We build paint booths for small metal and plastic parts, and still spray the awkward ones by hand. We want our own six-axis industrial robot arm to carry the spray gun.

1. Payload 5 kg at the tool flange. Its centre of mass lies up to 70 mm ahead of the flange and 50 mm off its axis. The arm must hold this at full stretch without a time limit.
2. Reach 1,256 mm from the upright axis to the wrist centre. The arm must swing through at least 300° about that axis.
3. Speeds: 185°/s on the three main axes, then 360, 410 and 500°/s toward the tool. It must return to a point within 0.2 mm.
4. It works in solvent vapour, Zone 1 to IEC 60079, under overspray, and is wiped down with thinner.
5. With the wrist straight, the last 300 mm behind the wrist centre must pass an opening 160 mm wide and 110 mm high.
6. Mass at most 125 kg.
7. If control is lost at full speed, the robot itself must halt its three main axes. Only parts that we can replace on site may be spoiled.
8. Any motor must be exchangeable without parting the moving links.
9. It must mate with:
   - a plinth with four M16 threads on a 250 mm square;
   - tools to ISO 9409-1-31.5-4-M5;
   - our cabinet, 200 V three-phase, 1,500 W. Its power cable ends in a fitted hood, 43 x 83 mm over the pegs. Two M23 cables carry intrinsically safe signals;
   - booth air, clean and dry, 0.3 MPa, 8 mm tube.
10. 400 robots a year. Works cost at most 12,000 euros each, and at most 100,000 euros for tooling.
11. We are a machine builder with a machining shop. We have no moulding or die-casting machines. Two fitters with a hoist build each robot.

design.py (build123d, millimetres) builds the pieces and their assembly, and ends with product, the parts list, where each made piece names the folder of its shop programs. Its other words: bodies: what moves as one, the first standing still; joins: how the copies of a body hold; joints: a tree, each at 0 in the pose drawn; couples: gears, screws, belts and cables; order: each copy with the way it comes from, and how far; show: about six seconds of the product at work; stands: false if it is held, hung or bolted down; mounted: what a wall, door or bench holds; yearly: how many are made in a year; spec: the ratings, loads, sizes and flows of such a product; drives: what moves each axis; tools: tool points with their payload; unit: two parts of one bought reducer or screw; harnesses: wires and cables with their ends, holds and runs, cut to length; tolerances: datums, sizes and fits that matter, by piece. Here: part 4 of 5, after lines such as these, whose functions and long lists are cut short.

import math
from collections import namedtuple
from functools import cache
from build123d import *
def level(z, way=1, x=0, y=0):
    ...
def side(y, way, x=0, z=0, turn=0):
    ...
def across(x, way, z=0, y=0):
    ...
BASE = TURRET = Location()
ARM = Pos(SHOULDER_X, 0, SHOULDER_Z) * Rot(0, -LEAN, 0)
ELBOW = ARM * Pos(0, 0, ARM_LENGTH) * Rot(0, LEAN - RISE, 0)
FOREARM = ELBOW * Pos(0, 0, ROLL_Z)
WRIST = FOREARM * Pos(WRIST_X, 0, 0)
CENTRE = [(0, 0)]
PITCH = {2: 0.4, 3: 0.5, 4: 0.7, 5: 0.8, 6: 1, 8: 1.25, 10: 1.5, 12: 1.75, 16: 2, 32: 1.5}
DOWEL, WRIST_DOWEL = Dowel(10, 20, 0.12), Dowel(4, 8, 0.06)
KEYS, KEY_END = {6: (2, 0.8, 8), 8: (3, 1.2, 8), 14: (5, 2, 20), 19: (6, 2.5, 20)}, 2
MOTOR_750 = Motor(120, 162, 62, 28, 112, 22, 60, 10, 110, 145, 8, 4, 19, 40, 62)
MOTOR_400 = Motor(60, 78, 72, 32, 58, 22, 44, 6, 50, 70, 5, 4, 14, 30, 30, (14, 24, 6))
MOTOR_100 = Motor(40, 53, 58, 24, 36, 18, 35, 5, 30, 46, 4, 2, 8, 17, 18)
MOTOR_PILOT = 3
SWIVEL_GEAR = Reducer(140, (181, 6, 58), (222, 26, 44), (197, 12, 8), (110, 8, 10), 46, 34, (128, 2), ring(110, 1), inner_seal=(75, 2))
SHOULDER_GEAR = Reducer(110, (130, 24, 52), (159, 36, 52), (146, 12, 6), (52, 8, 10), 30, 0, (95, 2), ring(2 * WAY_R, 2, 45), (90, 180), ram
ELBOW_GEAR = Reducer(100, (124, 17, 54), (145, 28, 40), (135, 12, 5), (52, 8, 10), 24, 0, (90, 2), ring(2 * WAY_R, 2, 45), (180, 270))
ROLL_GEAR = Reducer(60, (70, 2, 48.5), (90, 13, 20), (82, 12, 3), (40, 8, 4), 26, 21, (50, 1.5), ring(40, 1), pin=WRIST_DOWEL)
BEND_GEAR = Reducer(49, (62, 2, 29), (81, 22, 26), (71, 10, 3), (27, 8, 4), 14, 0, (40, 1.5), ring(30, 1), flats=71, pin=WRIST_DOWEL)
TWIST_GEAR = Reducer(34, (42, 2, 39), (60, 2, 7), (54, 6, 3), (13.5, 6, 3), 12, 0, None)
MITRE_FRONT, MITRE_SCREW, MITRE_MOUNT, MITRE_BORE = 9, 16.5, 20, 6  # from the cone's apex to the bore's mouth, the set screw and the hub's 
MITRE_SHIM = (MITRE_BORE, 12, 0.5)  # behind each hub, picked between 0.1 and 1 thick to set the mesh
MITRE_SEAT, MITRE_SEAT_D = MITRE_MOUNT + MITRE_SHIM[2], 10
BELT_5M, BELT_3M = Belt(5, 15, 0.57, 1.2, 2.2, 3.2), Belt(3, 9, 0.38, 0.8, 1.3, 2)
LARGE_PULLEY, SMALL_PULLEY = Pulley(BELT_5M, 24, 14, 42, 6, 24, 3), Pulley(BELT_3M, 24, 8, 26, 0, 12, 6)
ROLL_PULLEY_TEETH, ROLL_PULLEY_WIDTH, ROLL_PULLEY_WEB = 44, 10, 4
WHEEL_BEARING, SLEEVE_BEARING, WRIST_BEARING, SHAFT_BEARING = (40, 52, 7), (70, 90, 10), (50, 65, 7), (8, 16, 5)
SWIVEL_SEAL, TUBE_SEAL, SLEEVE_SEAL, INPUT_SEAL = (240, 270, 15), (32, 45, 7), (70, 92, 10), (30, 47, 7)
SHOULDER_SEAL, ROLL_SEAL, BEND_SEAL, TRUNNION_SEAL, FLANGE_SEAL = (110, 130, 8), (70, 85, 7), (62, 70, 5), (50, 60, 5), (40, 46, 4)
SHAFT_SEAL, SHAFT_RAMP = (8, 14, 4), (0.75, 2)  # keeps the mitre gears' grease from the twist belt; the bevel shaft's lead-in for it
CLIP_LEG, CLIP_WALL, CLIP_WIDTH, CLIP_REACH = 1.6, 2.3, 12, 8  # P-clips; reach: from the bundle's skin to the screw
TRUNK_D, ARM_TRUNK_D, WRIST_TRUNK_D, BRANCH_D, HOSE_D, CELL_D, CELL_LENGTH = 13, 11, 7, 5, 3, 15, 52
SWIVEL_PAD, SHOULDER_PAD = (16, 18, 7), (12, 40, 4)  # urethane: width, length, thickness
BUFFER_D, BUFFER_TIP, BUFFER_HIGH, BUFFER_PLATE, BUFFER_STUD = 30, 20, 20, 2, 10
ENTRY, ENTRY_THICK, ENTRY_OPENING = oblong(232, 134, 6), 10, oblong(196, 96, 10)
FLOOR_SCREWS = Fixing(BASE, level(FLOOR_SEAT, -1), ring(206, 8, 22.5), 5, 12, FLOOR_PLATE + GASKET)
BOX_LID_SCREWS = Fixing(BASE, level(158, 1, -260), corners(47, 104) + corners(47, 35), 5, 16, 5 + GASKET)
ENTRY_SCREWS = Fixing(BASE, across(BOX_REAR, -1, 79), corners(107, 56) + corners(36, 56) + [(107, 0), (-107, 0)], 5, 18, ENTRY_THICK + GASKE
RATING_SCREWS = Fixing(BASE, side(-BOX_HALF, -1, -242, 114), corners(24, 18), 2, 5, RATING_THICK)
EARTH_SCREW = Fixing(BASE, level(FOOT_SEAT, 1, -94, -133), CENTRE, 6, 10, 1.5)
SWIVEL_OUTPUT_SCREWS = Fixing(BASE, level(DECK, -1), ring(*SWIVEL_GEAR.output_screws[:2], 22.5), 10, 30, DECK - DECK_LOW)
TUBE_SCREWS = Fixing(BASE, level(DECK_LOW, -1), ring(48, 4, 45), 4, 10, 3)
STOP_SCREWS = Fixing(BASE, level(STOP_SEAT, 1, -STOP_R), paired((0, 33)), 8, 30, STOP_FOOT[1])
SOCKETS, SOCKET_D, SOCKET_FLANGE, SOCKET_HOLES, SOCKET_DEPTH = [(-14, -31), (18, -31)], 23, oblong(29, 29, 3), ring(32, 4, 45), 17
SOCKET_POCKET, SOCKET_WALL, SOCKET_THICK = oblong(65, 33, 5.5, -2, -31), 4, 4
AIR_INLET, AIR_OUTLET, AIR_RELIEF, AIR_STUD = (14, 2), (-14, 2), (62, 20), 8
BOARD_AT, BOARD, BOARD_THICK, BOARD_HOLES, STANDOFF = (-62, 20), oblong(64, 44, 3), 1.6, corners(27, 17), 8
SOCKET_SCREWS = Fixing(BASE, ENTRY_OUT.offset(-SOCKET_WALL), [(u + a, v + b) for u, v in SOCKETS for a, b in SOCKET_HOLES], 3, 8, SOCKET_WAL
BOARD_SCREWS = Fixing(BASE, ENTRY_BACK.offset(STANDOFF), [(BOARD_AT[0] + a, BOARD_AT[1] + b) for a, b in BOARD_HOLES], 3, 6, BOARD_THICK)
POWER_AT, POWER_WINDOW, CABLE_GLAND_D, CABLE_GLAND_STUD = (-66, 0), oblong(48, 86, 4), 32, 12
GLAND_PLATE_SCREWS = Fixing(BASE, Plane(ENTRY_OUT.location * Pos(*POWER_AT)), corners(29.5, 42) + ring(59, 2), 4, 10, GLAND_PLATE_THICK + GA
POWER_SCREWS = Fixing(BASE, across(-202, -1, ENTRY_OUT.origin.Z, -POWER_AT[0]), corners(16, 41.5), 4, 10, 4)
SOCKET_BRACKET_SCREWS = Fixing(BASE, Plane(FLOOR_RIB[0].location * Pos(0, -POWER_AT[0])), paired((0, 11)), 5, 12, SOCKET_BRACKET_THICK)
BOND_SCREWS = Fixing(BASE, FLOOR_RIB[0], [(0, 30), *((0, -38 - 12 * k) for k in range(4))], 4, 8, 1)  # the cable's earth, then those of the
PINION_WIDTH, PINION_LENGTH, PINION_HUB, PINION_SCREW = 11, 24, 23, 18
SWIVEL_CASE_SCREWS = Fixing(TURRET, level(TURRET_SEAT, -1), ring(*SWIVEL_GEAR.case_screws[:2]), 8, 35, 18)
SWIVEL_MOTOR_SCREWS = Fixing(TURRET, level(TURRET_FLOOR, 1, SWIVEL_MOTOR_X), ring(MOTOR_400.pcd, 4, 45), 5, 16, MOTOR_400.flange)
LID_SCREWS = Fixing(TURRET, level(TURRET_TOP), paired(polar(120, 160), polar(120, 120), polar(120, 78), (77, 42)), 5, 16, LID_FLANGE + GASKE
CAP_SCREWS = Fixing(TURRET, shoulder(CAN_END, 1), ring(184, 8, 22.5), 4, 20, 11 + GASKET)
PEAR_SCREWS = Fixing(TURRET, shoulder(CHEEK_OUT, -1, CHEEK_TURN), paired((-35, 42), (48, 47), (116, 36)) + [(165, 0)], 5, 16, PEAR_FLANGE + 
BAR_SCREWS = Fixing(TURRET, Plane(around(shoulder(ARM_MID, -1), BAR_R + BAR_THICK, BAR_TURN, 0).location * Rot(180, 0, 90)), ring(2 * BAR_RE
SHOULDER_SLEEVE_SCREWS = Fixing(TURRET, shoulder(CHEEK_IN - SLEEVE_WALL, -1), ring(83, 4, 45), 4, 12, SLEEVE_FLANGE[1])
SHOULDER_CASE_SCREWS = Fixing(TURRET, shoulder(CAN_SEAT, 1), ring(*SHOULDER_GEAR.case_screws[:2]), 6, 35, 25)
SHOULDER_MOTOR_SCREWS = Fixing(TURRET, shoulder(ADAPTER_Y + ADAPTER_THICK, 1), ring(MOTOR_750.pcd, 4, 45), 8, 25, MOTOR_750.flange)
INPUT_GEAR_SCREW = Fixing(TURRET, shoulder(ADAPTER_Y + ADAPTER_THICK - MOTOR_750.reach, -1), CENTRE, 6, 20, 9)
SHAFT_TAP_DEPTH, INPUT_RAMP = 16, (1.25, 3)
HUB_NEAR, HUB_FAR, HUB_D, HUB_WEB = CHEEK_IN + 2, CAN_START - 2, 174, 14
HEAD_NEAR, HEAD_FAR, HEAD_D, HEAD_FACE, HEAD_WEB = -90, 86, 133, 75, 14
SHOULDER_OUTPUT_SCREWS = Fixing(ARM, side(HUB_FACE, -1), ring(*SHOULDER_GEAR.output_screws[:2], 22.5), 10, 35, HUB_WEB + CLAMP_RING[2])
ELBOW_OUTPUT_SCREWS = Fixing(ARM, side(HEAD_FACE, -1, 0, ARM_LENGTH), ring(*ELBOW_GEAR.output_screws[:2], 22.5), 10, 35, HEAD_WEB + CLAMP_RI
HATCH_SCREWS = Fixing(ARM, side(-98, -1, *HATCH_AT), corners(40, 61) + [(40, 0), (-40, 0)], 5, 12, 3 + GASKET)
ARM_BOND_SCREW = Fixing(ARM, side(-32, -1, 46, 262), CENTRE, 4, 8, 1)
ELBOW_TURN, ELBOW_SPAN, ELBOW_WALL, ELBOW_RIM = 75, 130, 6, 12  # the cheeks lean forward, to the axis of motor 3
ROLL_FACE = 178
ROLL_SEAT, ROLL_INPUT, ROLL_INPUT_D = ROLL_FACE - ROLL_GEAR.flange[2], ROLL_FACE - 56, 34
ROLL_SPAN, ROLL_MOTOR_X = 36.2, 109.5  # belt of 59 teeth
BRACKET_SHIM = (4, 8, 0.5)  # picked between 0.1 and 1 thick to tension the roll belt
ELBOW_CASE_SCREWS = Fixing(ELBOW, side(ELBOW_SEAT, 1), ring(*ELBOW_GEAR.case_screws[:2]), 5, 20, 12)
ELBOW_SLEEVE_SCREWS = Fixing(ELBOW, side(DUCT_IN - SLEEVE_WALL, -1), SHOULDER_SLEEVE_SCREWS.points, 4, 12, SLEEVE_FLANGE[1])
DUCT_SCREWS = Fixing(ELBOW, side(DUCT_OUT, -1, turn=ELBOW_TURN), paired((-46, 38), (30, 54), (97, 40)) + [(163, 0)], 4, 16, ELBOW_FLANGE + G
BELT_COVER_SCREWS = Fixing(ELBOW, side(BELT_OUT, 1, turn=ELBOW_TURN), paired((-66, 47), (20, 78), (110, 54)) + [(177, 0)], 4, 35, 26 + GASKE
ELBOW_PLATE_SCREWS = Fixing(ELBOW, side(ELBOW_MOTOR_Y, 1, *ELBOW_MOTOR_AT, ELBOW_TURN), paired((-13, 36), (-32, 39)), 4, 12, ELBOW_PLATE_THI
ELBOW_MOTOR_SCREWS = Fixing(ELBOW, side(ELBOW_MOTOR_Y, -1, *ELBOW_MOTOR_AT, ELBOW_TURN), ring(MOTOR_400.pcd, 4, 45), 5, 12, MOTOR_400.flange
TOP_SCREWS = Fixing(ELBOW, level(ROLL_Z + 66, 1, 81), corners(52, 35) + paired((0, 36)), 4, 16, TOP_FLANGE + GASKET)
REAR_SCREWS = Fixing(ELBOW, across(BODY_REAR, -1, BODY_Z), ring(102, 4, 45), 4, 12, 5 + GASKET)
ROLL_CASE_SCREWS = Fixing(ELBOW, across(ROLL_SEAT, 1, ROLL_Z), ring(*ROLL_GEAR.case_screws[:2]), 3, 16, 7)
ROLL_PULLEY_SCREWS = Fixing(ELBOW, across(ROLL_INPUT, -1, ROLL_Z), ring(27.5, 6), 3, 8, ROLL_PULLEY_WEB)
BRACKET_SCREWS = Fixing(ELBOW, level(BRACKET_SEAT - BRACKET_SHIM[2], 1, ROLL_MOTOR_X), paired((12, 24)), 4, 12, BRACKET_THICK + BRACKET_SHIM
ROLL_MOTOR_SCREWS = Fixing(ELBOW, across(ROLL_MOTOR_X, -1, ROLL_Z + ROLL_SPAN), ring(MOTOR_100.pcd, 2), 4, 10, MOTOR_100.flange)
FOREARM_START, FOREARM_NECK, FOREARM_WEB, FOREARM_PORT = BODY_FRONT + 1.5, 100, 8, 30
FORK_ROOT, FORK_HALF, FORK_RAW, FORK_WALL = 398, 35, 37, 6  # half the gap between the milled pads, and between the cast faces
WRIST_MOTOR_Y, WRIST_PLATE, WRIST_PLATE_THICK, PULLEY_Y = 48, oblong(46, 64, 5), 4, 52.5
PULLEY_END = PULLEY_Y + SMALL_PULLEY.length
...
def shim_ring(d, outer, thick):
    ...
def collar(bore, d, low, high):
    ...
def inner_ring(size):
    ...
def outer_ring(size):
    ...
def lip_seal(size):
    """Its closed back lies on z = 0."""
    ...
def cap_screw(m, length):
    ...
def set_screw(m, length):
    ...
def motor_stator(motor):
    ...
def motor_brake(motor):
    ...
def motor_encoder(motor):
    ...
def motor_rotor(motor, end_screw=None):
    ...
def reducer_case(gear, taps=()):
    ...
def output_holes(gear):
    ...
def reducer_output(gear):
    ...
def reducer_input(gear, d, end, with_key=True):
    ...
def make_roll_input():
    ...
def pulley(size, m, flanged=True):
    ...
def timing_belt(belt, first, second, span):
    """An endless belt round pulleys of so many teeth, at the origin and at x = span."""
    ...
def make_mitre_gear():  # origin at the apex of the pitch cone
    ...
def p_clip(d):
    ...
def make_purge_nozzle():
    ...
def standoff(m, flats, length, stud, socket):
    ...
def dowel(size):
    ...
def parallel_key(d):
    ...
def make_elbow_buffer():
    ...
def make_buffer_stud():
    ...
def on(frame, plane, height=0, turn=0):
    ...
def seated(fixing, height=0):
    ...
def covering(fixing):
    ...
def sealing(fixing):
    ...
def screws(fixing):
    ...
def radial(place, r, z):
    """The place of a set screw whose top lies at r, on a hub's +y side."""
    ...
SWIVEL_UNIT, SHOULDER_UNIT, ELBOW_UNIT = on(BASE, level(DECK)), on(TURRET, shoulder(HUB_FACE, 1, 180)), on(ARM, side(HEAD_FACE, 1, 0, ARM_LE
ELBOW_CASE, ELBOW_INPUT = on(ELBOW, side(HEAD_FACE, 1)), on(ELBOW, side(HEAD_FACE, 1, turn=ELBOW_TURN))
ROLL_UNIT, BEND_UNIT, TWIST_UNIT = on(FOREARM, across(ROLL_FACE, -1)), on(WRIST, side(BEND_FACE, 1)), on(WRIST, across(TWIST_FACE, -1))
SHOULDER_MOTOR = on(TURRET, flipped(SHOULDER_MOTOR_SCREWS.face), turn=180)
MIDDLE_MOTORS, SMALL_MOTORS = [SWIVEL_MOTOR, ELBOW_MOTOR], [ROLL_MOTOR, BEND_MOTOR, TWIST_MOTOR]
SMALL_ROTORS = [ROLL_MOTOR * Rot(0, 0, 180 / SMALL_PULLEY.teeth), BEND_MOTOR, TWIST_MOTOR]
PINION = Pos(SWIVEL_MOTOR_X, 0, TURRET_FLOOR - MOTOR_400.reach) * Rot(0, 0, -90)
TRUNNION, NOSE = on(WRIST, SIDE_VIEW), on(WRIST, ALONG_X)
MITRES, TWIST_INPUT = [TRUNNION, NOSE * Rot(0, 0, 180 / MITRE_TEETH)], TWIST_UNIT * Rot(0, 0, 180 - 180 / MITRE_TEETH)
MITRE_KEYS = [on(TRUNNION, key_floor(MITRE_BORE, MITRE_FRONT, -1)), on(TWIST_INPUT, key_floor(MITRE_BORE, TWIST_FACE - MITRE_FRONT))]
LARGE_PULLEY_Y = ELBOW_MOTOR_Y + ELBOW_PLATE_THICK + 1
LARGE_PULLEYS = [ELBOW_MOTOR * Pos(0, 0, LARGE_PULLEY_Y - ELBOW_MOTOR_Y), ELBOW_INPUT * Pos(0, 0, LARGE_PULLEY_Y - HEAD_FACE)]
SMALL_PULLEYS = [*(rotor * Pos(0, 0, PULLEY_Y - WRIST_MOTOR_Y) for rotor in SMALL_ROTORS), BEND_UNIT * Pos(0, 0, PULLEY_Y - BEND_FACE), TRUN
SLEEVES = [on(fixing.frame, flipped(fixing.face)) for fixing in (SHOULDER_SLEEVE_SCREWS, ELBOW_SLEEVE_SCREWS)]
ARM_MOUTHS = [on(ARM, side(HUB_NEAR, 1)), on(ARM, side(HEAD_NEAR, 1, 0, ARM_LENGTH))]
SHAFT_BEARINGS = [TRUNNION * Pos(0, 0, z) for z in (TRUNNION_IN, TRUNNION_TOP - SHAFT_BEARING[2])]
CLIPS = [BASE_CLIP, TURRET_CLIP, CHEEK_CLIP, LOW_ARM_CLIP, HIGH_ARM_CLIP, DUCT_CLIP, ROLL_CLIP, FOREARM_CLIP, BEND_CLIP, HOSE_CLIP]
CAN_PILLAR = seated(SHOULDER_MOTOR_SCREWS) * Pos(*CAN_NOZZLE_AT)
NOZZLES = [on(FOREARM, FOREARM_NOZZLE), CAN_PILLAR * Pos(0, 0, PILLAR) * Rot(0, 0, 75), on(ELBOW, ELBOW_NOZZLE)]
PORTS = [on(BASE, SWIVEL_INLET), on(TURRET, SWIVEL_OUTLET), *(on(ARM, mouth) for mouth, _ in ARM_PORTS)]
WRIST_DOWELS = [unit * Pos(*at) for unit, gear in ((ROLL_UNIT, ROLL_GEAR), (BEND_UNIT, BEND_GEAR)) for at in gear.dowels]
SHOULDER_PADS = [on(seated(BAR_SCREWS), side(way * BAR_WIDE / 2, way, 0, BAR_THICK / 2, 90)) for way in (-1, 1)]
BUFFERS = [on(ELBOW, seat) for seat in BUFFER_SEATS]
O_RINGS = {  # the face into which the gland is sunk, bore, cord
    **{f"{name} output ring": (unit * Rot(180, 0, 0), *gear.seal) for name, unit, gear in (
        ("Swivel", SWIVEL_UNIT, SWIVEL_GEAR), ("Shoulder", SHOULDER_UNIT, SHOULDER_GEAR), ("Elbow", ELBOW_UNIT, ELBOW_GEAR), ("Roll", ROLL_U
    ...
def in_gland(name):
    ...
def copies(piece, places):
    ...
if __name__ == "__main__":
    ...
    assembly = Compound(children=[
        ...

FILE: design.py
        SHOULDER_MOTOR * motor_stator(MOTOR_750),  # Large motor stator-1
        SHOULDER_MOTOR * motor_rotor(MOTOR_750, INPUT_GEAR_SCREW),  # Large motor rotor-1
        SHOULDER_MOTOR * motor_brake(MOTOR_750),  # Large motor brake-1
        SHOULDER_MOTOR * motor_encoder(MOTOR_750),  # Large motor encoder-1
        *screws(SHOULDER_MOTOR_SCREWS),  # Shoulder motor screw
        sealing(CAP_SCREWS) * make_can_gasket(),  # Can gasket-1
        covering(CAP_SCREWS) * make_can_cap(),  # Can cap-1
        *screws(CAP_SCREWS),  # Can cap screw
        sealing(PEAR_SCREWS) * make_pear_gasket(),  # Pear gasket-1
        covering(PEAR_SCREWS) * make_pear_cover(),  # Pear cover-1
        *screws(PEAR_SCREWS),  # Pear cover screw
        *copies(make_cable_sleeve(), SLEEVES),  # Cable sleeve
        *screws(SHOULDER_SLEEVE_SCREWS),  # Shoulder sleeve screw
        *screws(TURRET_BOND_SCREW),  # Turret bond screw

        ARM * make_lower_arm(),  # Lower arm-1
        *copies(lip_seal(SLEEVE_SEAL), ARM_MOUTHS),  # Sleeve seal
        *copies(inner_ring(SLEEVE_BEARING), [mouth * Pos(0, 0, SLEEVE_SEAL[2]) for mouth in ARM_MOUTHS]),  # Sleeve bearing inner
        *copies(outer_ring(SLEEVE_BEARING), [mouth * Pos(0, 0, SLEEVE_SEAL[2]) for mouth in ARM_MOUTHS]),  # Sleeve bearing outer
        *copies(make_clamp_ring(), [seated(SHOULDER_OUTPUT_SCREWS, HUB_WEB), seated(ELBOW_OUTPUT_SCREWS, HEAD_WEB)]),  # Clamp ring
        *screws(SHOULDER_OUTPUT_SCREWS),  # Shoulder output screw
        *screws(ELBOW_OUTPUT_SCREWS),  # Elbow output screw
        sealing(HATCH_SCREWS) * make_hatch_gasket(),  # Hatch gasket-1
        covering(HATCH_SCREWS) * make_arm_hatch(),  # Arm hatch-1
        *screws(HATCH_SCREWS),  # Arm hatch screw
        *screws(ARM_BOND_SCREW),  # Arm bond screw
        ELBOW_UNIT * reducer_output(ELBOW_GEAR),  # Elbow reducer output-1

        ELBOW * make_elbow_housing(),  # Elbow housing-1
        *copies(make_elbow_buffer(), BUFFERS),  # Elbow buffer
        *copies(make_buffer_stud(), BUFFERS),  # Elbow buffer stud
        *screws(ELBOW_BOND_SCREW),  # Elbow bond screw
        *screws(ELBOW_SLEEVE_SCREWS),  # Elbow sleeve screw
        ELBOW_CASE * reducer_case(ELBOW_GEAR, ELBOW_GEAR_HOLES),  # Elbow reducer case-1
        ELBOW_INPUT * reducer_input(ELBOW_GEAR, LARGE_PULLEY.bore, LARGE_PULLEY_Y + LARGE_PULLEY.length - HEAD_FACE),  # Elbow reducer input-1
        *screws(ELBOW_CASE_SCREWS),  # Elbow case screw
        *copies(motor_stator(MOTOR_400), MIDDLE_MOTORS),  # Middle motor stator
        *copies(motor_rotor(MOTOR_400), MIDDLE_MOTORS),  # Middle motor rotor
        *copies(Pos(0, 0, MOTOR_PILOT - MOTOR_400.seal[2]) * lip_seal(MOTOR_400.seal), MIDDLE_MOTORS),  # Middle motor seal
        *copies(motor_brake(MOTOR_400), MIDDLE_MOTORS),  # Middle motor brake
        *copies(motor_encoder(MOTOR_400), MIDDLE_MOTORS),  # Middle motor encoder
        seated(ELBOW_PLATE_SCREWS) * make_elbow_motor_plate(),  # Elbow motor plate-1
        *screws(ELBOW_MOTOR_SCREWS),  # Elbow motor screw
        *screws(ELBOW_PLATE_SCREWS),  # Elbow plate screw
        LARGE_PULLEYS[0] * pulley(LARGE_PULLEY, 4),  # Large pulley-1
        LARGE_PULLEYS[1] * pulley(LARGE_PULLEY, 4, flanged=False),  # Large plain pulley-1
        LARGE_PULLEYS[1] * Pos(0, 0, (LARGE_PULLEY.hub + LARGE_PULLEY.length) / 2) * timing_belt(BELT_5M, LARGE_PULLEY.teeth, LARGE_PULLEY.teeth, ELBOW_SPAN),  # Elbow belt-1
        sealing(DUCT_SCREWS) * make_duct_gasket(),  # Duct gasket-1
        covering(DUCT_SCREWS) * make_duct_cover(),  # Duct cover-1
        *screws(DUCT_SCREWS),  # Duct cover screw
        sealing(BELT_COVER_SCREWS) * make_belt_cover_gasket(),  # Belt cover gasket-1
        covering(BELT_COVER_SCREWS) * make_belt_cover(),  # Belt cover-1
        *screws(BELT_COVER_SCREWS),  # Belt cover screw
        sealing(TOP_SCREWS) * make_top_gasket(),  # Top gasket-1
        covering(TOP_SCREWS) * make_top_cover(),  # Top cover-1
        *screws(TOP_SCREWS),  # Top cover screw
        sealing(REAR_SCREWS) * make_rear_gasket(),  # Rear gasket-1
        covering(REAR_SCREWS) * make_rear_cover(),  # Rear cover-1
        *screws(REAR_SCREWS),  # Rear cover screw
        ROLL_UNIT * reducer_case(ROLL_GEAR),  # Roll reducer case-1
        ROLL_UNIT * reducer_output(ROLL_GEAR),  # Roll reducer output-1
        ROLL_UNIT * make_roll_input(),  # Roll reducer input-1
        *screws(ROLL_CASE_SCREWS),  # Roll case screw
        seated(ROLL_PULLEY_SCREWS) * make_roll_pulley(),  # Roll pulley-1
        *screws(ROLL_PULLEY_SCREWS),  # Roll pulley screw
        FOREARM * Pos(ROLL_MOTOR_X, 0, ROLL_SPAN) * make_roll_motor_bracket(),  # Roll motor bracket-1
        *copies(shim_ring(*BRACKET_SHIM), [seated(BRACKET_SCREWS) * Pos(u, v) for u, v in BRACKET_SCREWS.points]),  # Bracket shim
        *screws(BRACKET_SCREWS),  # Bracket screw
        *screws(ROLL_MOTOR_SCREWS),  # Roll motor screw
        on(FOREARM, across(ROLL_INPUT - 2, 1), turn=90) * timing_belt(BELT_3M, ROLL_PULLEY_TEETH, SMALL_PULLEY.teeth, ROLL_SPAN),  # Roll belt-1

        FOREARM * make_forearm(),  # Forearm-1
        on(FOREARM, across(ROLL_FACE - 1.5 - ROLL_SEAL[2], 1)) * lip_seal(ROLL_SEAL),  # Roll seal-1
        on(FOREARM, across(ROLL_FACE + FOREARM_WEB, -1)) * make_roll_guard(),  # Roll guard-1

        seated(ROLL_OUTPUT_SCREWS, FOREARM_WEB) * make_roll_clamp_ring(),  # Roll clamp ring-1
        *screws(ROLL_OUTPUT_SCREWS),  # Roll output screw
        *copies(dowel(WRIST_DOWEL), WRIST_DOWELS),  # Wrist dowel
        sealing(ACCESS_SCREWS) * make_access_gasket(),  # Access gasket-1
        covering(ACCESS_SCREWS) * make_access_cover(),  # Access cover-1
        *screws(ACCESS_SCREWS),  # Access cover screw
        *screws(FOREARM_BOND_SCREW),  # Forearm bond screw
        *copies(motor_stator(MOTOR_100), SMALL_MOTORS),  # Small motor stator
        *copies(motor_rotor(MOTOR_100), SMALL_ROTORS),  # Small motor rotor
        *copies(motor_brake(MOTOR_100), SMALL_MOTORS),  # Small motor brake
        *copies(motor_encoder(MOTOR_100), SMALL_MOTORS),  # Small motor encoder
        *copies(make_wrist_motor_plate(), [seated(BEND_PLATE_SCREWS), seated(TWIST_PLATE_SCREWS)]),  # Wrist motor plate
        *screws(BEND_MOTOR_SCREWS),  # Bend motor screw
        *screws(BEND_PLATE_SCREWS),  # Bend plate screw
        *screws(TWIST_MOTOR_SCREWS),  # Twist motor screw
        *screws(TWIST_PLATE_SCREWS),  # Twist plate screw
        *copies(pulley(SMALL_PULLEY, 3), SMALL_PULLEYS[:3]),  # Small pulley
        *copies(pulley(SMALL_PULLEY, 3, flanged=False), SMALL_PULLEYS[3:]),  # Small plain pulley
        SMALL_PULLEYS[3] * Pos(-BEND_SPAN, 0, SMALL_PULLEY.length / 2) * timing_belt(BELT_3M, SMALL_PULLEY.teeth, SMALL_PULLEY.teeth, BEND_SPAN),  # Bend belt-1
        SMALL_PULLEYS[4] * Pos(-TWIST_SPAN, 0, SMALL_PULLEY.length / 2) * timing_belt(BELT_3M, SMALL_PULLEY.teeth, SMALL_PULLEY.teeth, TWIST_SPAN),  # Twist belt-1
        *copies(make_forearm_gasket(), [sealing(NEAR_COVER_SCREWS), sealing(FAR_COVER_SCREWS)]),  # Forearm gasket
        *copies(make_forearm_cover(), [covering(NEAR_COVER_SCREWS), covering(FAR_COVER_SCREWS)]),  # Forearm cover
        *screws(NEAR_COVER_SCREWS),  # Right cover screw
        *screws(FAR_COVER_SCREWS),  # Left cover screw
        BEND_UNIT * reducer_case(BEND_GEAR),  # Bend reducer case-1
        BEND_UNIT * reducer_output(BEND_GEAR),  # Bend reducer output-1
        BEND_UNIT * reducer_input(BEND_GEAR, SMALL_PULLEY.bore, PULLEY_END - BEND_FACE),  # Bend reducer input-1
        *screws(BEND_CASE_SCREWS),  # Bend case screw
        TRUNNION * Pos(0, 0, FORK_HALF + 0.5) * lip_seal(TRUNNION_SEAL),  # Trunnion seal-1
        TRUNNION * Pos(0, 0, TRUNNION_OUT - WRIST_BEARING[2]) * inner_ring(WRIST_BEARING),  # Wrist bearing inner-1
        TRUNNION * Pos(0, 0, TRUNNION_OUT - WRIST_BEARING[2]) * outer_ring(WRIST_BEARING),  # Wrist bearing outer-1

        WRIST * make_wrist_body(),  # Wrist body-1
        *copies(set_screw(6, 6), [on(WRIST, mouth, -0.2) for mouth in WRIST_PORTS]),  # Wrist port plug
        on(WRIST, side(WRIST_HALF, -1)) * lip_seal(BEND_SEAL),  # Bend seal-1
        seated(BEND_OUTPUT_SCREWS, WRIST_WEB) * make_bend_clamp_ring(),  # Bend clamp ring-1
        *screws(BEND_OUTPUT_SCREWS),  # Bend output screw
        TRUNNION * make_wrist_trunnion(),  # Wrist trunnion-1
        *screws(TRUNNION_SCREWS),  # Trunnion screw
        *copies(inner_ring(SHAFT_BEARING), SHAFT_BEARINGS),  # Shaft bearing inner
        *copies(outer_ring(SHAFT_BEARING), SHAFT_BEARINGS),  # Shaft bearing outer
        TRUNNION * make_bevel_shaft(),  # Bevel shaft-1
        TRUNNION * collar(8.1, 10.4, TRUNNION_TOP, PULLEY_Y),  # Pulley spacer-1
        on(TRUNNION, level(SHAFT_SEAL_SEAT, -1)) * lip_seal(SHAFT_SEAL),  # Bevel shaft seal-1
        on(TRUNNION, key_floor(SMALL_PULLEY.bore, PULLEY_END)) * parallel_key(SMALL_PULLEY.bore),  # Pulley key-1
        *copies(parallel_key(MITRE_BORE), MITRE_KEYS),  # Mitre key
        *copies(make_mitre_gear(), MITRES),  # Mitre gear
        *copies(shim_ring(*MITRE_SHIM), [mitre * Pos(0, 0, MITRE_MOUNT) for mitre in MITRES]),  # Mitre shim
        NOSE * collar(MITRE_BORE + 0.1, MITRE_SEAT_D, MITRE_SEAT, TWIST_FACE - TWIST_GEAR.body[2]),  # Mitre spacer-1
        TWIST_UNIT * reducer_case(TWIST_GEAR),  # Twist reducer case-1
        TWIST_UNIT * reducer_output(TWIST_GEAR),  # Twist reducer output-1
        TWIST_INPUT * reducer_input(TWIST_GEAR, MITRE_BORE, TWIST_FACE - MITRE_FRONT, with_key=False),  # Twist reducer input-1
        NOSE * make_nose_ring(),  # Nose ring-1
        *screws(NOSE_SCREWS),  # Nose screw
        on(WRIST, across(NOSE_END, -1)) * lip_seal(FLANGE_SEAL),  # Flange seal-1
        NOSE * make_tool_flange(),  # Tool flange-1
        *screws(FLANGE_SCREWS),  # Flange screw

        *copies(set_screw(4, 4), [radial(PINION, MOTOR_400.shaft / 2 + 4, PINION_SCREW)] +
                [radial(place, LARGE_PULLEY.bore / 2 + 4, LARGE_PULLEY.screw_z) for place in LARGE_PULLEYS]),  # Large set screw
        *copies(set_screw(3, 4), [radial(place, SMALL_PULLEY.bore / 2 + 4, SMALL_PULLEY.screw_z) for place in SMALL_PULLEYS] +
                [radial(place, MITRE_BORE / 2 + 4, MITRE_SCREW) for place in MITRES]),  # Small set screw
        *copies(p_clip(TRUNK_D), map(seated, CLIPS[:2])),  # Trunk clip
        *copies(p_clip(ARM_TRUNK_D), map(seated, CLIPS[2:6])),  # Arm clip
        *copies(p_clip(WRIST_TRUNK_D), map(seated, CLIPS[6:8])),  # Wrist clip
        seated(CELL_CLIP) * p_clip(CELL_D),  # Battery clip-1
        seated(BEND_CLIP) * p_clip(BRANCH_D),  # Branch clip-1
        seated(HOSE_CLIP) * p_clip(HOSE_D),  # Hose clip-1
        CAN_PILLAR * standoff(5, 8, PILLAR, 5, 9),  # Pillar-1
        *copies(make_purge_nozzle(), NOZZLES),  # Purge nozzle
        *screws(CELL_SCREW),  # Battery clip screw
        *copies(cap_screw(5, 8), [seated(clip, CLIP_LEG) for clip in CLIPS]),  # Clip screw

        in_gland("Swivel output ring"),  # Swivel output ring-1
        in_gland("Swivel inner ring"),  # Swivel inner ring-1
        in_gland("Swivel motor ring"),  # Swivel motor ring-1
        in_gland("Guard tube ring"),  # Guard tube ring-1
        in_gland("Shoulder output ring"),  # Shoulder output ring-1
        in_gland("Shoulder case ring"),  # Shoulder case ring-1
        in_gland("Adapter ring"),  # Adapter ring-1
        in_gland("Shoulder sleeve ring"),  # Shoulder sleeve ring-1
        in_gland("Elbow output ring"),  # Elbow output ring-1
        in_gland("Elbow case ring"),  # Elbow case ring-1
        in_gland("Elbow sleeve ring"),  # Elbow sleeve ring-1
        in_gland("Roll output ring"),  # Roll output ring-1
        in_gland("Roll case ring"),  # Roll case ring-1
        in_gland("Bend output ring"),  # Bend output ring-1
        in_gland("Bend case ring"),  # Bend case ring-1
        in_gland("Trunnion ring"),  # Trunnion ring-1
        in_gland("Twist case ring"),  # Twist case ring-1
    ])

# ================================================================ product
BLUE, YELLOW_ZINC = "#2b7fd0 paint", "#b89b3a yellow zinc steel"
# The foundry delivers the A356 castings heat-treated to T6 (165 MPa yield), impregnated and leak-tested at 100 kPa
CAST, WROUGHT, PLATE, FKM = "aluminium A356", "aluminium 6061-T6", "mild steel S235", "rubber FKM"
SCREWS = {
    "base": {"Earth screw": EARTH_SCREW, "Floor plate screw": FLOOR_SCREWS, "Box lid screw": BOX_LID_SCREWS, "Rating plate screw": RATING_SCREWS,
             "Entry plate screw": ENTRY_SCREWS, "Socket screw": SOCKET_SCREWS, "Earth bond screw": BOND_SCREWS, "Board screw": BOARD_SCREWS, "Stop screw": STOP_SCREWS,
             "Swivel output screw": SWIVEL_OUTPUT_SCREWS, "Guard tube screw": TUBE_SCREWS, "Battery clip screw": CELL_SCREW,
             "Gland plate screw": GLAND_PLATE_SCREWS, "Socket bracket screw": SOCKET_BRACKET_SCREWS, "Power socket screw": POWER_SCREWS},
    "turret": {"Swivel case screw": SWIVEL_CASE_SCREWS, "Swivel motor screw": SWIVEL_MOTOR_SCREWS, "Turret lid screw": LID_SCREWS, "Shoulder case screw": SHOULDER_CASE_SCREWS,
               "Shoulder motor screw": SHOULDER_MOTOR_SCREWS, "Can cap screw": CAP_SCREWS, "Pear cover screw": PEAR_SCREWS, "Shoulder sleeve screw": SHOULDER_SLEEVE_SCREWS,
               "Turret bond screw": TURRET_BOND_SCREW, "Shoulder stop screw": BAR_SCREWS},
    "lower arm": {"Shoulder output screw": SHOULDER_OUTPUT_SCREWS, "Elbow output screw": ELBOW_OUTPUT_SCREWS, "Arm hatch screw": HATCH_SCREWS, "Arm bond screw": ARM_BOND_SCREW},
    "elbow housing": {"Elbow sleeve screw": ELBOW_SLEEVE_SCREWS, "Elbow case screw": ELBOW_CASE_SCREWS, "Elbow motor screw": ELBOW_MOTOR_SCREWS,
                      "Elbow plate screw": ELBOW_PLATE_SCREWS, "Duct cover screw": DUCT_SCREWS, "Belt cover screw": BELT_COVER_SCREWS, "Top cover screw": TOP_SCREWS,
                      "Rear cover screw": REAR_SCREWS, "Roll case screw": ROLL_CASE_SCREWS, "Bracket screw": BRACKET_SCREWS, "Roll motor screw": ROLL_MOTOR_SCREWS,
                      "Elbow bond screw": ELBOW_BOND_SCREW},
    "shoulder rotor": {"Input gear screw": INPUT_GEAR_SCREW},
    "roll input": {"Roll pulley screw": ROLL_PULLEY_SCREWS},
    "forearm": {"Roll output screw": ROLL_OUTPUT_SCREWS, "Bend motor screw": BEND_MOTOR_SCREWS, "Bend plate screw": BEND_PLATE_SCREWS, "Twist motor screw": TWIST_MOTOR_SCREWS,
                "Twist plate screw": TWIST_PLATE_SCREWS, "Right cover screw": NEAR_COVER_SCREWS, "Left cover screw": FAR_COVER_SCREWS, "Bend case screw": BEND_CASE_SCREWS,
                "Access cover screw": ACCESS_SCREWS, "Forearm bond screw": FOREARM_BOND_SCREW},
    "wrist": {"Bend output screw": BEND_OUTPUT_SCREWS, "Trunnion screw": TRUNNION_SCREWS, "Nose screw": NOSE_SCREWS},
    "flange": {"Flange screw": FLANGE_SCREWS}}
FIXINGS = {name: fixing for link in SCREWS.values() for name, fixing in link.items()}
CLIP_NAMES = ["Trunk clip-1", "Trunk clip-2", "Arm clip-1", "Arm clip-2", "Arm clip-3", "Arm clip-4", "Wrist clip-1", "Wrist clip-2", "Branch clip-1", "Hose clip-1"]


def named(text):
    """Copies from a list of names; one without a number is the first."""
    return [name if name[-1].isdigit() else name + "-1" for name in text.split(", ")]


def each(name):
    return [f"{name}-{k + 1}" for k in range(len(FIXINGS[name].points))]


def several(name, *numbers):
    return ", ".join(f"{name}-{k}" for k in numbers)


def spot(place, x=0, y=0, z=0):
    return [round(v, 3) for v in (place * Pos(x, y, z)).position]


def way(place, x=0, y=0, z=0):
    return [round(v, 6) for v in (place * Pos(x, y, z)).position - place.position]


def made(material, finish, names):
    return {name: {"folder": name.lower().replace(" ", "_"), "material": material, "finish": finish} for name in names.split(", ")}


def bought(name, material, finish, grams, **more):
    return {"bought": name, "material": material, "finish": finish, "grams": grams, **more}


def threads(points, m, start, end, male=False):
    return [{"male": male, "d": m, "pitch": PITCH[m], "from": [u, v, start], "to": [u, v, end]} for u, v in points]


def screw_entry(name, fixing):
    """The reducers, the shoulder's input gear and the swivel stop are held by grade 12.9; the covers' screws are painted with them."""
    size, use = f"ISO4762 M{fixing.m}x{fixing.length}", name.split()[-2]
    if use in ("output", "case", "gear", "Stop"):
        return {"bought": size + " 12.9", "finish": "blackened steel"}
    return {"bought": size, "finish": BLUE if use in ("lid", "cap", "cover", "hatch", "Nose") else "zinc steel"}


def motor_unit(size, rating, grams, **rotor):
    name = f"AC servo motor 200 V {rating}, with keyed shaft and absolute encoder"
    looks = (("stator", "steel", "black paint"), ("rotor", "steel", "bright steel"), ("brake", "steel", "dark grey paint"), ("encoder", "PBT-GF30", "black plastic"),
             ("seal", FKM, "black rubber"))
    return {f"{size} motor {part}": bought(name, material, finish, g, **(rotor if part == "rotor" else {})) for (part, material, finish), g in zip(looks, grams)}


def motor_case(size, k):
    return ", ".join(f"{size} motor {part}-{k}" for part in ("stator", "brake", "encoder", *["seal"] * (size == "Middle")))


def reducer_unit(gear, name, parts, grams, taps=(), **more):
    (case, output, shaft), (points, m, depth) = parts.split(", "), output_holes(gear)
    back = {"threads": threads(taps, 5, gear.body[2], gear.body[2] - ELBOW_GEAR_TAP_DEPTH)} if taps else {}
    return {case: bought(name, "alloy steel", "grey steel", grams[0], **back), output: bought(name, "bearing steel", "bright steel", grams[1], threads=threads(points, m, 0, depth)),
            shaft: bought(name, "case-hardened steel", "bright steel", grams[2], **more)}


def bearing_unit(name, size, load, grams):
    return {f"{name} {part}": bought("thin section bearing {} x {} x {}, radial, clearance C3, {} kN".format(*size, load), "bearing steel", "bright steel", grams * share)
            for part, share in (("inner", 0.4), ("outer", 0.6))}


def hinge(name, parent, child, place, limits=None):
    return {"name": name, "type": "hinge", "on": parent, "moves": child, "at": spot(place), "axis": way(place, z=1), **({"range": list(limits)} if limits else {})}


def put(names, place=None, x=0, y=0, z=0):
    """A step of the order: the pieces come in from (x, y, z) in that place's frame."""
    step = {"put": [names] if names[0] == "@" else named(names)}
    travel = math.hypot(x, y, z)
    return {**step, "from": way(place, x / travel, y / travel, z / travel), "travel": travel} if travel else step


def driven(name, travel=0):
    return put(", ".join(each(name)), seated(FIXINGS[name]), z=travel or FIXINGS[name].length + 10)


def aside(name, steps, place, **come):
    return [{"group": name, "steps": steps}, put("@" + name, place, **come)]


def closed(seal, cover, name=None):
    name = name or cover + " screw"
    return [put(seal, seated(FIXINGS[name]), z=40), put(cover, seated(FIXINGS[name]), z=40), driven(name, 70)]


def clipped(k, travel):
    return [put(CLIP_NAMES[k], seated(CLIPS[k]), z=travel), put(f"Clip screw-{k + 1}", seated(CLIPS[k]), z=travel)]


def ringed(name, travel=20):
    return put(name + " ring", O_RINGS[name + " ring"][0], z=travel)


def keyed(wheel, screw, place, z=30):
    return [put(wheel, place, z=z), put(screw, place, y=20)]


def whole_motor(size, k):
    return f"{motor_case(size, k)}, {size} motor rotor-{k}"


def looped(belt):
    """The slack belt is looped round its motor's pulley while that is still on the bench."""
    return {"put": named(belt), "in_place": "wound"}


def wrist_drive(axis, k):
    steps = [put(whole_motor("Small", k)), put(f"Wrist motor plate-{k - 1}", SMALL_MOTORS[k - 1], z=30), driven(f"{axis} motor screw", 110),
             *keyed(f"Small pulley-{k}", f"Small set screw-{k}", SMALL_PULLEYS[k - 1]), looped(f"{axis} belt")]
    return [*aside(f"{axis.lower()} motor", steps, SMALL_MOTORS[k - 1], z=120), driven(f"{axis} plate screw")]


def plugged(*numbers):
    return [put(f"Port plug-{k}", PORTS[k - 1], z=20) for k in numbers]


PULLEY_KINDS = (("pulley", "two flanges"), ("plain pulley", "no flanges"))
ELBOW_BUFFER = "conical urethane stop buffer 30 x 20, 90 Shore A, with M8 x 10 stud"
POWER_SOCKET = "heavy-duty connector size 10B, bulkhead housing with locking lever, male insert with 42 crimp contacts and first-make PE contact, 250 V 10 A"
PIECES = {
    **made("cast iron", BLUE, "Base"),
    **made(CAST, BLUE, "Turret, Turret lid, Can cap, Pear cover, Lower arm, Elbow housing, Duct cover, Belt cover, Rear cover, Forearm, Forearm cover, Wrist body"),
    **made(WROUGHT, BLUE, "Box lid, Arm hatch, Top cover, Access cover, Nose ring"),
    **made(WROUGHT, "aluminium", "Motor adapter, Roll pulley"),
    **made(PLATE, YELLOW_ZINC, "Floor plate, Entry plate, Gland plate, Socket bracket, Elbow motor plate, Wrist motor plate, Roll motor bracket"),
    **made("steel C45", "blackened steel", "Guard tube, Cable sleeve, Wrist trunnion, Bevel shaft"),
    **made("steel C45", YELLOW_ZINC, "Tool flange"),
    **made("alloy steel 42CrMo4", "blackened steel", "Clamp ring, Roll clamp ring, Bend clamp ring, Seal track"),
    **made("structural steel S355", "zinc steel", "Swivel stop, Shoulder stop"),
    **made("case-hardening steel 16MnCr5", "bright steel", "Swivel pinion"),
    **made("brass C260", "brass", "Rating plate"),
    **made("acetal (POM)", "white plastic", "Roll guard"),
    **made("FR4", "green plastic", "Battery board"),
    **made(FKM, "#1d5fa8 rubber", "Floor gasket, Box gasket, Entry gasket, Gland gasket, Turret gasket, Can gasket, Pear gasket, Hatch gasket, Duct gasket, Belt cover gasket, "
                                  "Top gasket, Rear gasket, Forearm gasket, Access gasket"),
    **motor_unit("Large", "750 W, 2.39 N m, peak 7.2 N m, 5000 rpm, 24 V brake 2.9 N m, shaft end tapped M6", (3300, 1000, 1250, 150),
                 threads=threads(CENTRE, INPUT_GEAR_SCREW.m, MOTOR_750.reach, MOTOR_750.reach - SHAFT_TAP_DEPTH)),
    **motor_unit("Middle", "400 W, 1.27 N m, peak 3.8 N m, 5000 rpm, 24 V brake 1.5 N m, FKM oil seal {} x {} x {}".format(*MOTOR_400.seal), (900, 350, 480, 70, 3)),
    **motor_unit("Small", "100 W, 0.32 N m, peak 0.95 N m, 6000 rpm, 24 V brake 0.32 N m", (340, 100, 220, 40)),
    **reducer_unit(SWIVEL_GEAR, "cycloidal reducer, hollow size 27 with centre gear, 36.57 to 1, 265 N m, peak 662 N m, tilting moment 980 N m",
                   "Swivel reducer case, Swivel reducer shaft, Centre gear", (4400, 4100, 520)),
    **reducer_unit(SHOULDER_GEAR, "cycloidal reducer size 42, 141 to 1, 412 N m, peak 1029 N m, tilting moment 1660 N m",
                   "Shoulder reducer case, Shoulder reducer output, Shoulder input gear", (2500, 3600, 200)),
    **reducer_unit(ELBOW_GEAR, "cycloidal reducer size 20, sealed, 121 to 1, 167 N m, peak 412 N m, tilting moment 882 N m",
                   "Elbow reducer case, Elbow reducer output, Elbow reducer input", (1800, 2700, 200), ELBOW_GEAR_HOLES),
    **reducer_unit(ROLL_GEAR, "strain wave reducer, size 20 with a 21 mm hollow shaft, sealed, 50 to 1, 25 N m, peak 56 N m, tilting moment 187 N m",
                   "Roll reducer case, Roll reducer output, Roll reducer input", (640, 600, 140),
                   threads=threads(ROLL_PULLEY_SCREWS.points, 3, ROLL_FACE - ROLL_INPUT, ROLL_FACE - ROLL_INPUT - 5)),
    **reducer_unit(BEND_GEAR, "strain wave reducer, shaft unit 17, 80 to 1, 22 N m, peak 43 N m", "Bend reducer case, Bend reducer output, Bend reducer input", (330, 300, 30)),
    **reducer_unit(TWIST_GEAR, "strain wave reducer, shaft unit 11, 50 to 1, 3.5 N m", "Twist reducer case, Twist reducer output, Twist reducer input", (170, 140, 20)),
    **bearing_unit("Gear bearing", WHEEL_BEARING, 3.4, 30), **bearing_unit("Sleeve bearing", SLEEVE_BEARING, 12, 135), **bearing_unit("Wrist bearing", WRIST_BEARING, 6.1, 50),
    "Shaft bearing inner": {"bought": "BEARING 688"}, "Shaft bearing outer": {"bought": "BEARING 688"},
    **{name + " seal": bought("rotary shaft seal {} x {} x {}, with dust lip, FKM".format(*size), FKM, "black rubber", grams) for name, size, grams in (
        ("Swivel", SWIVEL_SEAL, 260), ("Tube", TUBE_SEAL, 10), ("Sleeve", SLEEVE_SEAL, 45), ("Input", INPUT_SEAL, 13), ("Roll", ROLL_SEAL, 23), ("Bend", BEND_SEAL, 8),
        ("Shoulder", SHOULDER_SEAL, 55), ("Trunnion", TRUNNION_SEAL, 8), ("Bevel shaft", SHAFT_SEAL, 1), ("Flange", FLANGE_SEAL, 3))},
    **{f"Large {kind}": bought(f"timing pulley HTD 5M, 24 teeth, 15 mm belt, bore 14, keyway, {flanges}", "aluminium 6061", "aluminium", 50, threads=[
        {"male": False, "d": 4, "pitch": PITCH[4], "from": [0, LARGE_PULLEY.bore, LARGE_PULLEY.screw_z], "to": [0, LARGE_PULLEY.bore / 2, LARGE_PULLEY.screw_z]}])
       for kind, flanges in PULLEY_KINDS},
    **{f"Small {kind}": bought(f"timing pulley HTD 3M, 24 teeth, 9 mm belt, bore 8, keyway, no hub, {flanges}", "aluminium 6061", "aluminium", 11, threads=[
        {"male": False, "d": 3, "pitch": PITCH[3], "from": [0, 9.5, SMALL_PULLEY.screw_z], "to": [0, SMALL_PULLEY.bore / 2, SMALL_PULLEY.screw_z]}])
       for kind, flanges in PULLEY_KINDS},
    "Mitre gear": bought("mitre gear, module 1, 20 teeth, bore 6, keyway, hardened", "case-hardened steel", "blackened steel", 17, threads=[
        {"male": False, "d": 3, "pitch": PITCH[3], "from": [0, 8, MITRE_SCREW], "to": [0, MITRE_BORE / 2, MITRE_SCREW]}]),
    **{name + " belt": bought(f"timing belt HTD {belt.pitch}M, {belt.width} wide, endless, {teeth * belt.pitch} long, {teeth} teeth, antistatic", "rubber", "black rubber", grams, flexible=True)
       for name, belt, teeth, grams in (("Elbow", BELT_5M, 76, 22), ("Roll", BELT_3M, 59, 4), ("Bend", BELT_3M, 130, 8), ("Twist", BELT_3M, 170, 10))},
    **{name + " clip": bought(f"cushioned P-clip for a {d} mm bundle, M5", "steel", "zinc steel", 7)
       for name, d in (("Trunk", TRUNK_D), ("Arm", ARM_TRUNK_D), ("Wrist", WRIST_TRUNK_D), ("Branch", BRANCH_D), ("Hose", HOSE_D), ("Battery", CELL_D))},
    "Power socket": bought(POWER_SOCKET, "PC", "grey plastic", 65), "Power socket housing": bought(POWER_SOCKET, "aluminium A380", "grey paint", 75),
    "Power socket lever": bought(POWER_SOCKET, "stainless steel 304", "stainless steel", 28),
    "Cable gland": bought("cable gland M32 x 1.5, Ex e, for 14 to 21 mm, with sealing ring and plug", "brass", "nickel", 115, threads=threads(CENTRE, 32, 0, -CABLE_GLAND_STUD, True)),
    "Gland nut": bought("lock nut M32 x 1.5", "brass", "nickel", 13, threads=threads(CENTRE, 32, 0, 5)),
    "Pillar": bought("hexagon standoff M5 x 100, male and female", "steel", "zinc steel", 42, threads=threads(CENTRE, 5, 0, -5, True) + threads(CENTRE, 5, PILLAR, PILLAR - 9)),
    "Signal socket": bought("M23 flange socket for rear mounting, with flange seal, 17 crimp contacts and a settable coding", "brass", "nickel", 55,
                            threads=threads(SOCKET_HOLES, SOCKET_SCREWS.m, 0, -SOCKET_THICK)),
    "Air inlet": bought("push-in fitting M12 female, 8 mm tube, with sealing ring", "brass", "nickel", 28, threads=threads(CENTRE, 12, 0, AIR_STUD + 3)),
    "Air distributor": bought("push-in branch fitting, M12 stud to three 3 mm tubes, with sealing ring", "brass", "nickel", 45,
                              threads=threads(CENTRE, 12, 0, -ENTRY_THICK - AIR_STUD, True)),
    "Exhaust valve": bought("relief valve M12 female with sealing ring and sintered spark arrester, opens at 45 kPa, 7 mm bore", "brass", "nickel", 42,
                            threads=threads(CENTRE, 12, 0, AIR_STUD + 3)),
    "Safety valve": bought("relief valve M12 with sealing ring and spark arrester, opens at 60 kPa", "brass", "nickel", 35, threads=threads(CENTRE, 12, 0, -ENTRY_THICK, True)),
    "Flow switch": bought("air flow switch M12, 7 mm bore, made above 110 litres a minute, 24 V", "brass", "nickel", 60,
                          threads=threads(CENTRE, 12, 0, -ENTRY_THICK - AIR_STUD, True)),
    "Purge nozzle": bought("swivel push-in air nozzle, M5 stud, 3 mm tube", "brass", "nickel", 6, threads=threads(CENTRE, 5, 0, -5, True)),
    "Pressure switch": bought("differential pressure switch M12, 5 to 100 kPa, set to 15 kPa, 24 V", "PBT-GF30", "black plastic", 25, threads=threads(CENTRE, 12, 0, -ENTRY_THICK, True)),
    "Standoff": bought("hexagon standoff M3 x 8, male and female", "brass", "nickel", 2, threads=threads(CENTRE, 3, 0, -6, True) + threads(CENTRE, 3, STANDOFF, STANDOFF - 6)),
    "Backup battery": bought("primary lithium thionyl chloride cell ER6, 3.6 V 2 Ah, sleeved, with protection fuse and leads", "steel", "purple plastic", 19),
    **{name: bought("urethane bumper pad {} x {} x {}, 90 Shore A".format(*size), "TPU", "black rubber", grams)
       for name, size, grams in (("Stop buffer", SWIVEL_PAD, 2.4), ("Shoulder buffer", SHOULDER_PAD, 2.3))},
    "Elbow buffer": bought(ELBOW_BUFFER, "TPU", "black rubber", 12),
    "Elbow buffer stud": bought(ELBOW_BUFFER, "steel", "zinc steel", 15, threads=threads(CENTRE, 8, 0, -BUFFER_STUD, True)),
    **{name: bought(f"hardened locating pin {pin.d} x {pin.length}, press end {pin.d} m6, free end {pin.d - pin.play:g} h6", "steel", "bright steel", grams)
       for name, pin, grams in (("Output dowel", DOWEL, 12), ("Wrist dowel", WRIST_DOWEL, 0.8))},

    "Pulley spacer": bought("spacer sleeve 8.1 x 10.4 x 3", "steel", "zinc steel", 0.8),
    "Mitre spacer": bought("spacer sleeve 6.1 x 10 x 13.5", "steel", "zinc steel", 5.2),
    **{name: bought("shim ring {} x {} x {}, steel, DIN 988".format(*size), "steel", "bright steel", grams)
       for name, size, grams in (("Bracket shim", BRACKET_SHIM, 0.15), ("Mitre shim", MITRE_SHIM, 0.33))},
    **{name: bought("parallel key {0} x {0} x {2}, DIN 6885 A".format(*KEYS[d]), "steel C45", "bright steel", grams)
       for name, d, grams in (("Pulley key", SMALL_PULLEY.bore, 0.5), ("Mitre key", MITRE_BORE, 0.24))},
    **{name: {"bought": f"ORING {bore:g}x{cord:g}", "material": FKM} for name, (_, bore, cord) in O_RINGS.items()},
    "Earth lug": bought("tubular cable lug 16 mm2, M6", "copper", "brass", 7),
    "Anchor washer": bought("hardened washer 17 x 36 x 5", "steel", YELLOW_ZINC, 31),
    "Anchor screw": bought("socket head anchor screw M16, grade 12.9", "steel", "blackened steel", 80),
    # Every screw and set screw goes in with medium-strength thread lock, the port plugs with thread sealant
    "Port plug": {"bought": "ISO4026 M10x10"}, "Wrist port plug": {"bought": "ISO4026 M6x6"},
    "Large set screw": {"bought": "ISO4026 M4x4"}, "Small set screw": {"bought": "ISO4026 M3x4"},
    "Clip screw": {"bought": "ISO4762 M5x8"},
    **{name: screw_entry(name, fixing) for name, fixing in FIXINGS.items()}}

BODIES = {
    "base": "Base",
    "turret": f"Turret, Swivel reducer case, Gear bearing outer, Tube seal, Port plug-2, {motor_case('Middle', 1)}, Turret gasket, Turret lid, Shoulder reducer case, "
              f"Motor adapter, Input seal, {motor_case('Large', 1)}, Can gasket, Can cap, Pear gasket, Pear cover, Cable sleeve-1, Sleeve bearing inner-1, "
              "Trunk clip-2, Arm clip-1, Clip screw-2, Clip screw-3, Purge nozzle-2, Shoulder case ring, Adapter ring, Shoulder sleeve ring, "
              "Pillar, Seal track, Shoulder seal, Shoulder stop, Shoulder buffer-1, Shoulder buffer-2, Swivel motor ring",
    "lower arm": "Lower arm, Shoulder reducer output, Elbow reducer output, Sleeve seal-1, Sleeve seal-2, Sleeve bearing outer-1, Sleeve bearing outer-2, Hatch gasket, Arm hatch, "
                 "Arm clip-2, Arm clip-3, Clip screw-4, Clip screw-5, Shoulder output ring, Elbow output ring, Clamp ring-1, Clamp ring-2, "
                 f"{several('Port plug', 3, 4, 5, 6)}, {several('Output dowel', 2, 3, 4, 5)}",
    "elbow housing": f"Elbow housing, Cable sleeve-2, Sleeve bearing inner-2, Elbow reducer case, {motor_case('Middle', 2)}, Elbow motor plate, Duct gasket, Duct cover, "
                     f"Belt cover gasket, Belt cover, Top gasket, Top cover, Rear gasket, Rear cover, Roll reducer case, Roll motor bracket, {motor_case('Small', 1)}, "
                     "Elbow belt, Roll belt, Arm clip-4, Wrist clip-1, Clip screw-6, Clip screw-7, Bracket shim-1, Bracket shim-2, Elbow case ring, Elbow sleeve ring, Roll case ring, "
                     "Elbow buffer-1, Elbow buffer-2, Elbow buffer stud-1, Elbow buffer stud-2, Purge nozzle-3, Hose clip, Clip screw-10",
    "forearm": f"Forearm, Roll reducer output, Roll seal, Roll guard, {motor_case('Small', 2)}, {motor_case('Small', 3)}, Wrist motor plate-1, Wrist motor plate-2, Bend belt, "
               "Twist belt, Forearm gasket-1, Forearm gasket-2, Forearm cover-1, Forearm cover-2, Bend reducer case, Trunnion seal, Wrist bearing outer, "
               "Wrist clip-2, Branch clip, Clip screw-8, Clip screw-9, Purge nozzle-1, Roll output ring, Bend case ring, Access gasket, Access cover, "
               "Roll clamp ring, Wrist dowel-1",
    "wrist": "Wrist body, Bend reducer output, Bend seal, Wrist trunnion, Wrist bearing inner, Shaft bearing outer-1, Shaft bearing outer-2, Twist reducer case, Nose ring, "
             "Flange seal, Bend output ring, Trunnion ring, Twist case ring, Wrist port plug-1, Wrist port plug-2, Bevel shaft seal, Bend clamp ring, Wrist dowel-2",
    "flange": "Tool flange, Twist reducer output",
    "swivel input": "Centre gear, Gear bearing inner",
    "swivel rotor": "Middle motor rotor-1, Swivel pinion, Large set screw-1",
    "shoulder rotor": "Large motor rotor, Shoulder input gear",
    "elbow input": "Elbow reducer input, Large plain pulley, Large set screw-3",
    "elbow rotor": "Middle motor rotor-2, Large pulley-1, Large set screw-2",
    "roll input": "Roll reducer input, Roll pulley",
    "roll rotor": "Small motor rotor-1, Small pulley-1, Small set screw-1",
    "bend input": "Bend reducer input, Small plain pulley-1, Small set screw-4",
    "bend rotor": "Small motor rotor-2, Small pulley-2, Small set screw-2",
    "twist input": "Twist reducer input, Mitre gear-2, Mitre key-2, Mitre shim-2, Mitre spacer, Small set screw-7",
    "bevel shaft": "Bevel shaft, Mitre gear-1, Small set screw-6, Shaft bearing inner-1, Shaft bearing inner-2, Pulley spacer, Small plain pulley-2, Small set screw-5, "
                   "Mitre shim-1, Mitre key-1, Pulley key",
    "twist rotor": "Small motor rotor-3, Small pulley-3, Small set screw-3"}

PRESSED = ["Swivel seal, Base", "Tube seal, Turret", "Gear bearing inner, Centre gear", "Input seal, Motor adapter", "Roll seal, Forearm",
           "Roll guard, Forearm", "Trunnion seal, Forearm", "Wrist bearing outer, Forearm", "Bend seal, Wrist body", "Flange seal, Nose ring",
           "Seal track, Turret", "Shoulder seal, Turret", "Output dowel-1, Swivel reducer shaft",
           "Bevel shaft seal, Wrist trunnion", "Wrist dowel-1, Roll reducer output", "Wrist dowel-2, Bend reducer output",
           *(f"Output dowel-{k}, {axis} reducer output" for k, axis in ((2, "Shoulder"), (3, "Shoulder"), (4, "Elbow"), (5, "Elbow"))),
           *(pair.format(k) for k in (1, 2) for pair in ("Sleeve seal-{}, Lower arm", "Sleeve bearing outer-{}, Lower arm", "Shaft bearing outer-{}, Wrist trunnion"))]

# The robot is built on a turn-over stand that grips the base's drum, and is anchored last.
# A link that is set in its fork lies in a cradle, between two shims, until its reducer's pilot and dowels have entered it.
# The shoulder's reducer slides in on two M6 guide studs, which keep its greased ramp central in the seal. Its input gear comes loose, and goes in on the motor.
ORDER = [
    put("Base"), put("Swivel seal", BASE, z=30),
    *aside("stop", [put("Swivel stop"), put("Stop buffer-1", BASE, y=-20), put("Stop buffer-2", BASE, y=20)], BASE, z=50), driven("Stop screw"),
    put("Earth lug", BASE, z=130), driven("Earth screw"), put("Rating plate", BASE, y=-20), driven("Rating plate screw"),
    {"group": "swivel reducer", "steps": [put("Swivel reducer case, Swivel reducer shaft, Centre gear"), put("Gear bearing inner, Gear bearing outer", BASE, z=30),
                                          put("Output dowel-1", BASE, z=-30)]},
    {"group": "shoulder stop", "steps": [put("Shoulder stop"), *[put(f"Shoulder buffer-{k + 1}", pad, z=20) for k, pad in enumerate(SHOULDER_PADS)]]},
    *aside("turret", [put("Turret"), put("Seal track", BASE, z=-40), put("@shoulder stop", seated(BAR_SCREWS), z=220), driven("Shoulder stop screw", 220),
                      put("Tube seal", BASE, z=-60), put("Shoulder seal", BASE, y=170), put("@swivel reducer", BASE, z=-70), driven("Swivel case screw"),
                      ringed("Swivel output"), ringed("Swivel inner")], BASE, z=100),
    driven("Swivel output screw", 100), ringed("Guard tube", 80), put("Guard tube", BASE, z=-180), driven("Guard tube screw", 80), *plugged(1, 2), ringed("Swivel motor", 120),
    *aside("swivel motor", [put(whole_motor("Middle", 1)), *keyed("Swivel pinion", "Large set screw-1", PINION, -40)], BASE, z=150),
    driven("Swivel motor screw", 140),
    *aside("lower arm", [put("Lower arm"), *[put(names.format(k), ARM, y=-40) for k in (1, 2) for names in ("Sleeve bearing inner-{0}, Sleeve bearing outer-{0}", "Sleeve seal-{}")],
                         *plugged(3, 4, 5, 6)], BASE, x=120, z=200),
    ringed("Shoulder case", 170),
    *aside("shoulder reducer", [put("Shoulder reducer case, Shoulder reducer output"), put("Output dowel-2, Output dowel-3", BASE, y=-30),
                                ringed("Shoulder output")], BASE, y=200),
    *aside("adapter", [put("Motor adapter"), put("Input seal", BASE, y=20), ringed("Adapter"), put("Pillar", BASE, y=20), put("Purge nozzle-2", BASE, y=20)], BASE, y=150),
    driven("Shoulder case screw", 170),
    put("Clamp ring-1", BASE, y=-210), driven("Shoulder output screw", 210),
    ringed("Shoulder sleeve", 90), put("Cable sleeve-1", BASE, y=-120), driven("Shoulder sleeve screw", 90),
    *aside("shoulder motor", [put(whole_motor("Large", 1)), put("Shoulder input gear", BASE, y=-50), driven("Input gear screw")], BASE, y=190),
    driven("Shoulder motor screw", 140),
    *aside("elbow housing", [put("Elbow housing"), *[put(f"Elbow buffer-{k + 1}, Elbow buffer stud-{k + 1}", place, z=20) for k, place in enumerate(BUFFERS)]], ELBOW, z=180),
    ringed("Elbow case", 60),
    *aside("elbow reducer", [put("Elbow reducer case, Elbow reducer output, Elbow reducer input"), put("Output dowel-4, Output dowel-5", ELBOW, y=-30),
                             ringed("Elbow output")], ELBOW, y=90),
    driven("Elbow case screw", 60), put("Clamp ring-2", ELBOW, y=-240), driven("Elbow output screw", 240),
    ringed("Elbow sleeve", 60), put("Cable sleeve-2", ELBOW, y=-90), driven("Elbow sleeve screw", 60), ringed("Roll case"),
    *aside("roll reducer", [put("Roll reducer case, Roll reducer output, Roll reducer input"), put("Roll pulley", ELBOW, x=-20), driven("Roll pulley screw"),
                            put("Wrist dowel-1", ELBOW, x=20), ringed("Roll output")], ELBOW, x=60),
    driven("Roll case screw"), put("Bracket shim-1, Bracket shim-2", ELBOW, z=30), put("Roll motor bracket", ELBOW, z=60), driven("Bracket screw", 30),
    {"group": "roll motor", "steps": [put(whole_motor("Small", 1)), *keyed("Small pulley-1", "Small set screw-1", SMALL_PULLEYS[0]), looped("Roll belt")]},
    {"put": ["@roll motor"], "path": [way(ELBOW, x=-13), way(ELBOW, z=-10), way(ELBOW, x=-150)]},
    driven("Roll motor screw", 140), put("Purge nozzle-3", ELBOW, y=30), *keyed("Large plain pulley", "Large set screw-3", LARGE_PULLEYS[1]),
    *aside("elbow motor", [put(whole_motor("Middle", 2)), put("Elbow motor plate", ELBOW, y=40), driven("Elbow motor screw", 130),
                           *keyed("Large pulley-1", "Large set screw-2", LARGE_PULLEYS[0]), looped("Elbow belt")], ELBOW, y=150),
    driven("Elbow plate screw", 40),
    *aside("forearm", [put("Forearm"), put("Roll guard", FOREARM, x=-60), put("Roll seal", FOREARM, x=-80), put("Trunnion seal", FOREARM, y=-30),
                       put("Wrist bearing inner, Wrist bearing outer", FOREARM, y=-30)], FOREARM, x=80),
    {"put": named("Roll clamp ring"), "path": [way(FOREARM, x=25), way(FOREARM, y=-100)]}, driven("Roll output screw", 250), *closed("Access gasket", "Access cover"),
    put("Purge nozzle-1", FOREARM, y=-70),
    *aside("wrist", [put("Wrist body"), put("Bend seal", WRIST, y=20),
                     *[put(f"Wrist port plug-{k + 1}", on(WRIST, mouth), z=20) for k, mouth in enumerate(WRIST_PORTS)]], WRIST, x=110),
    ringed("Bend case", 30),
    *aside("bend reducer", [put("Bend reducer case, Bend reducer output, Bend reducer input"), put("Wrist dowel-2", WRIST, y=-20), ringed("Bend output"),
                            *keyed("Small plain pulley-1", "Small set screw-4", SMALL_PULLEYS[3])], WRIST, y=50),
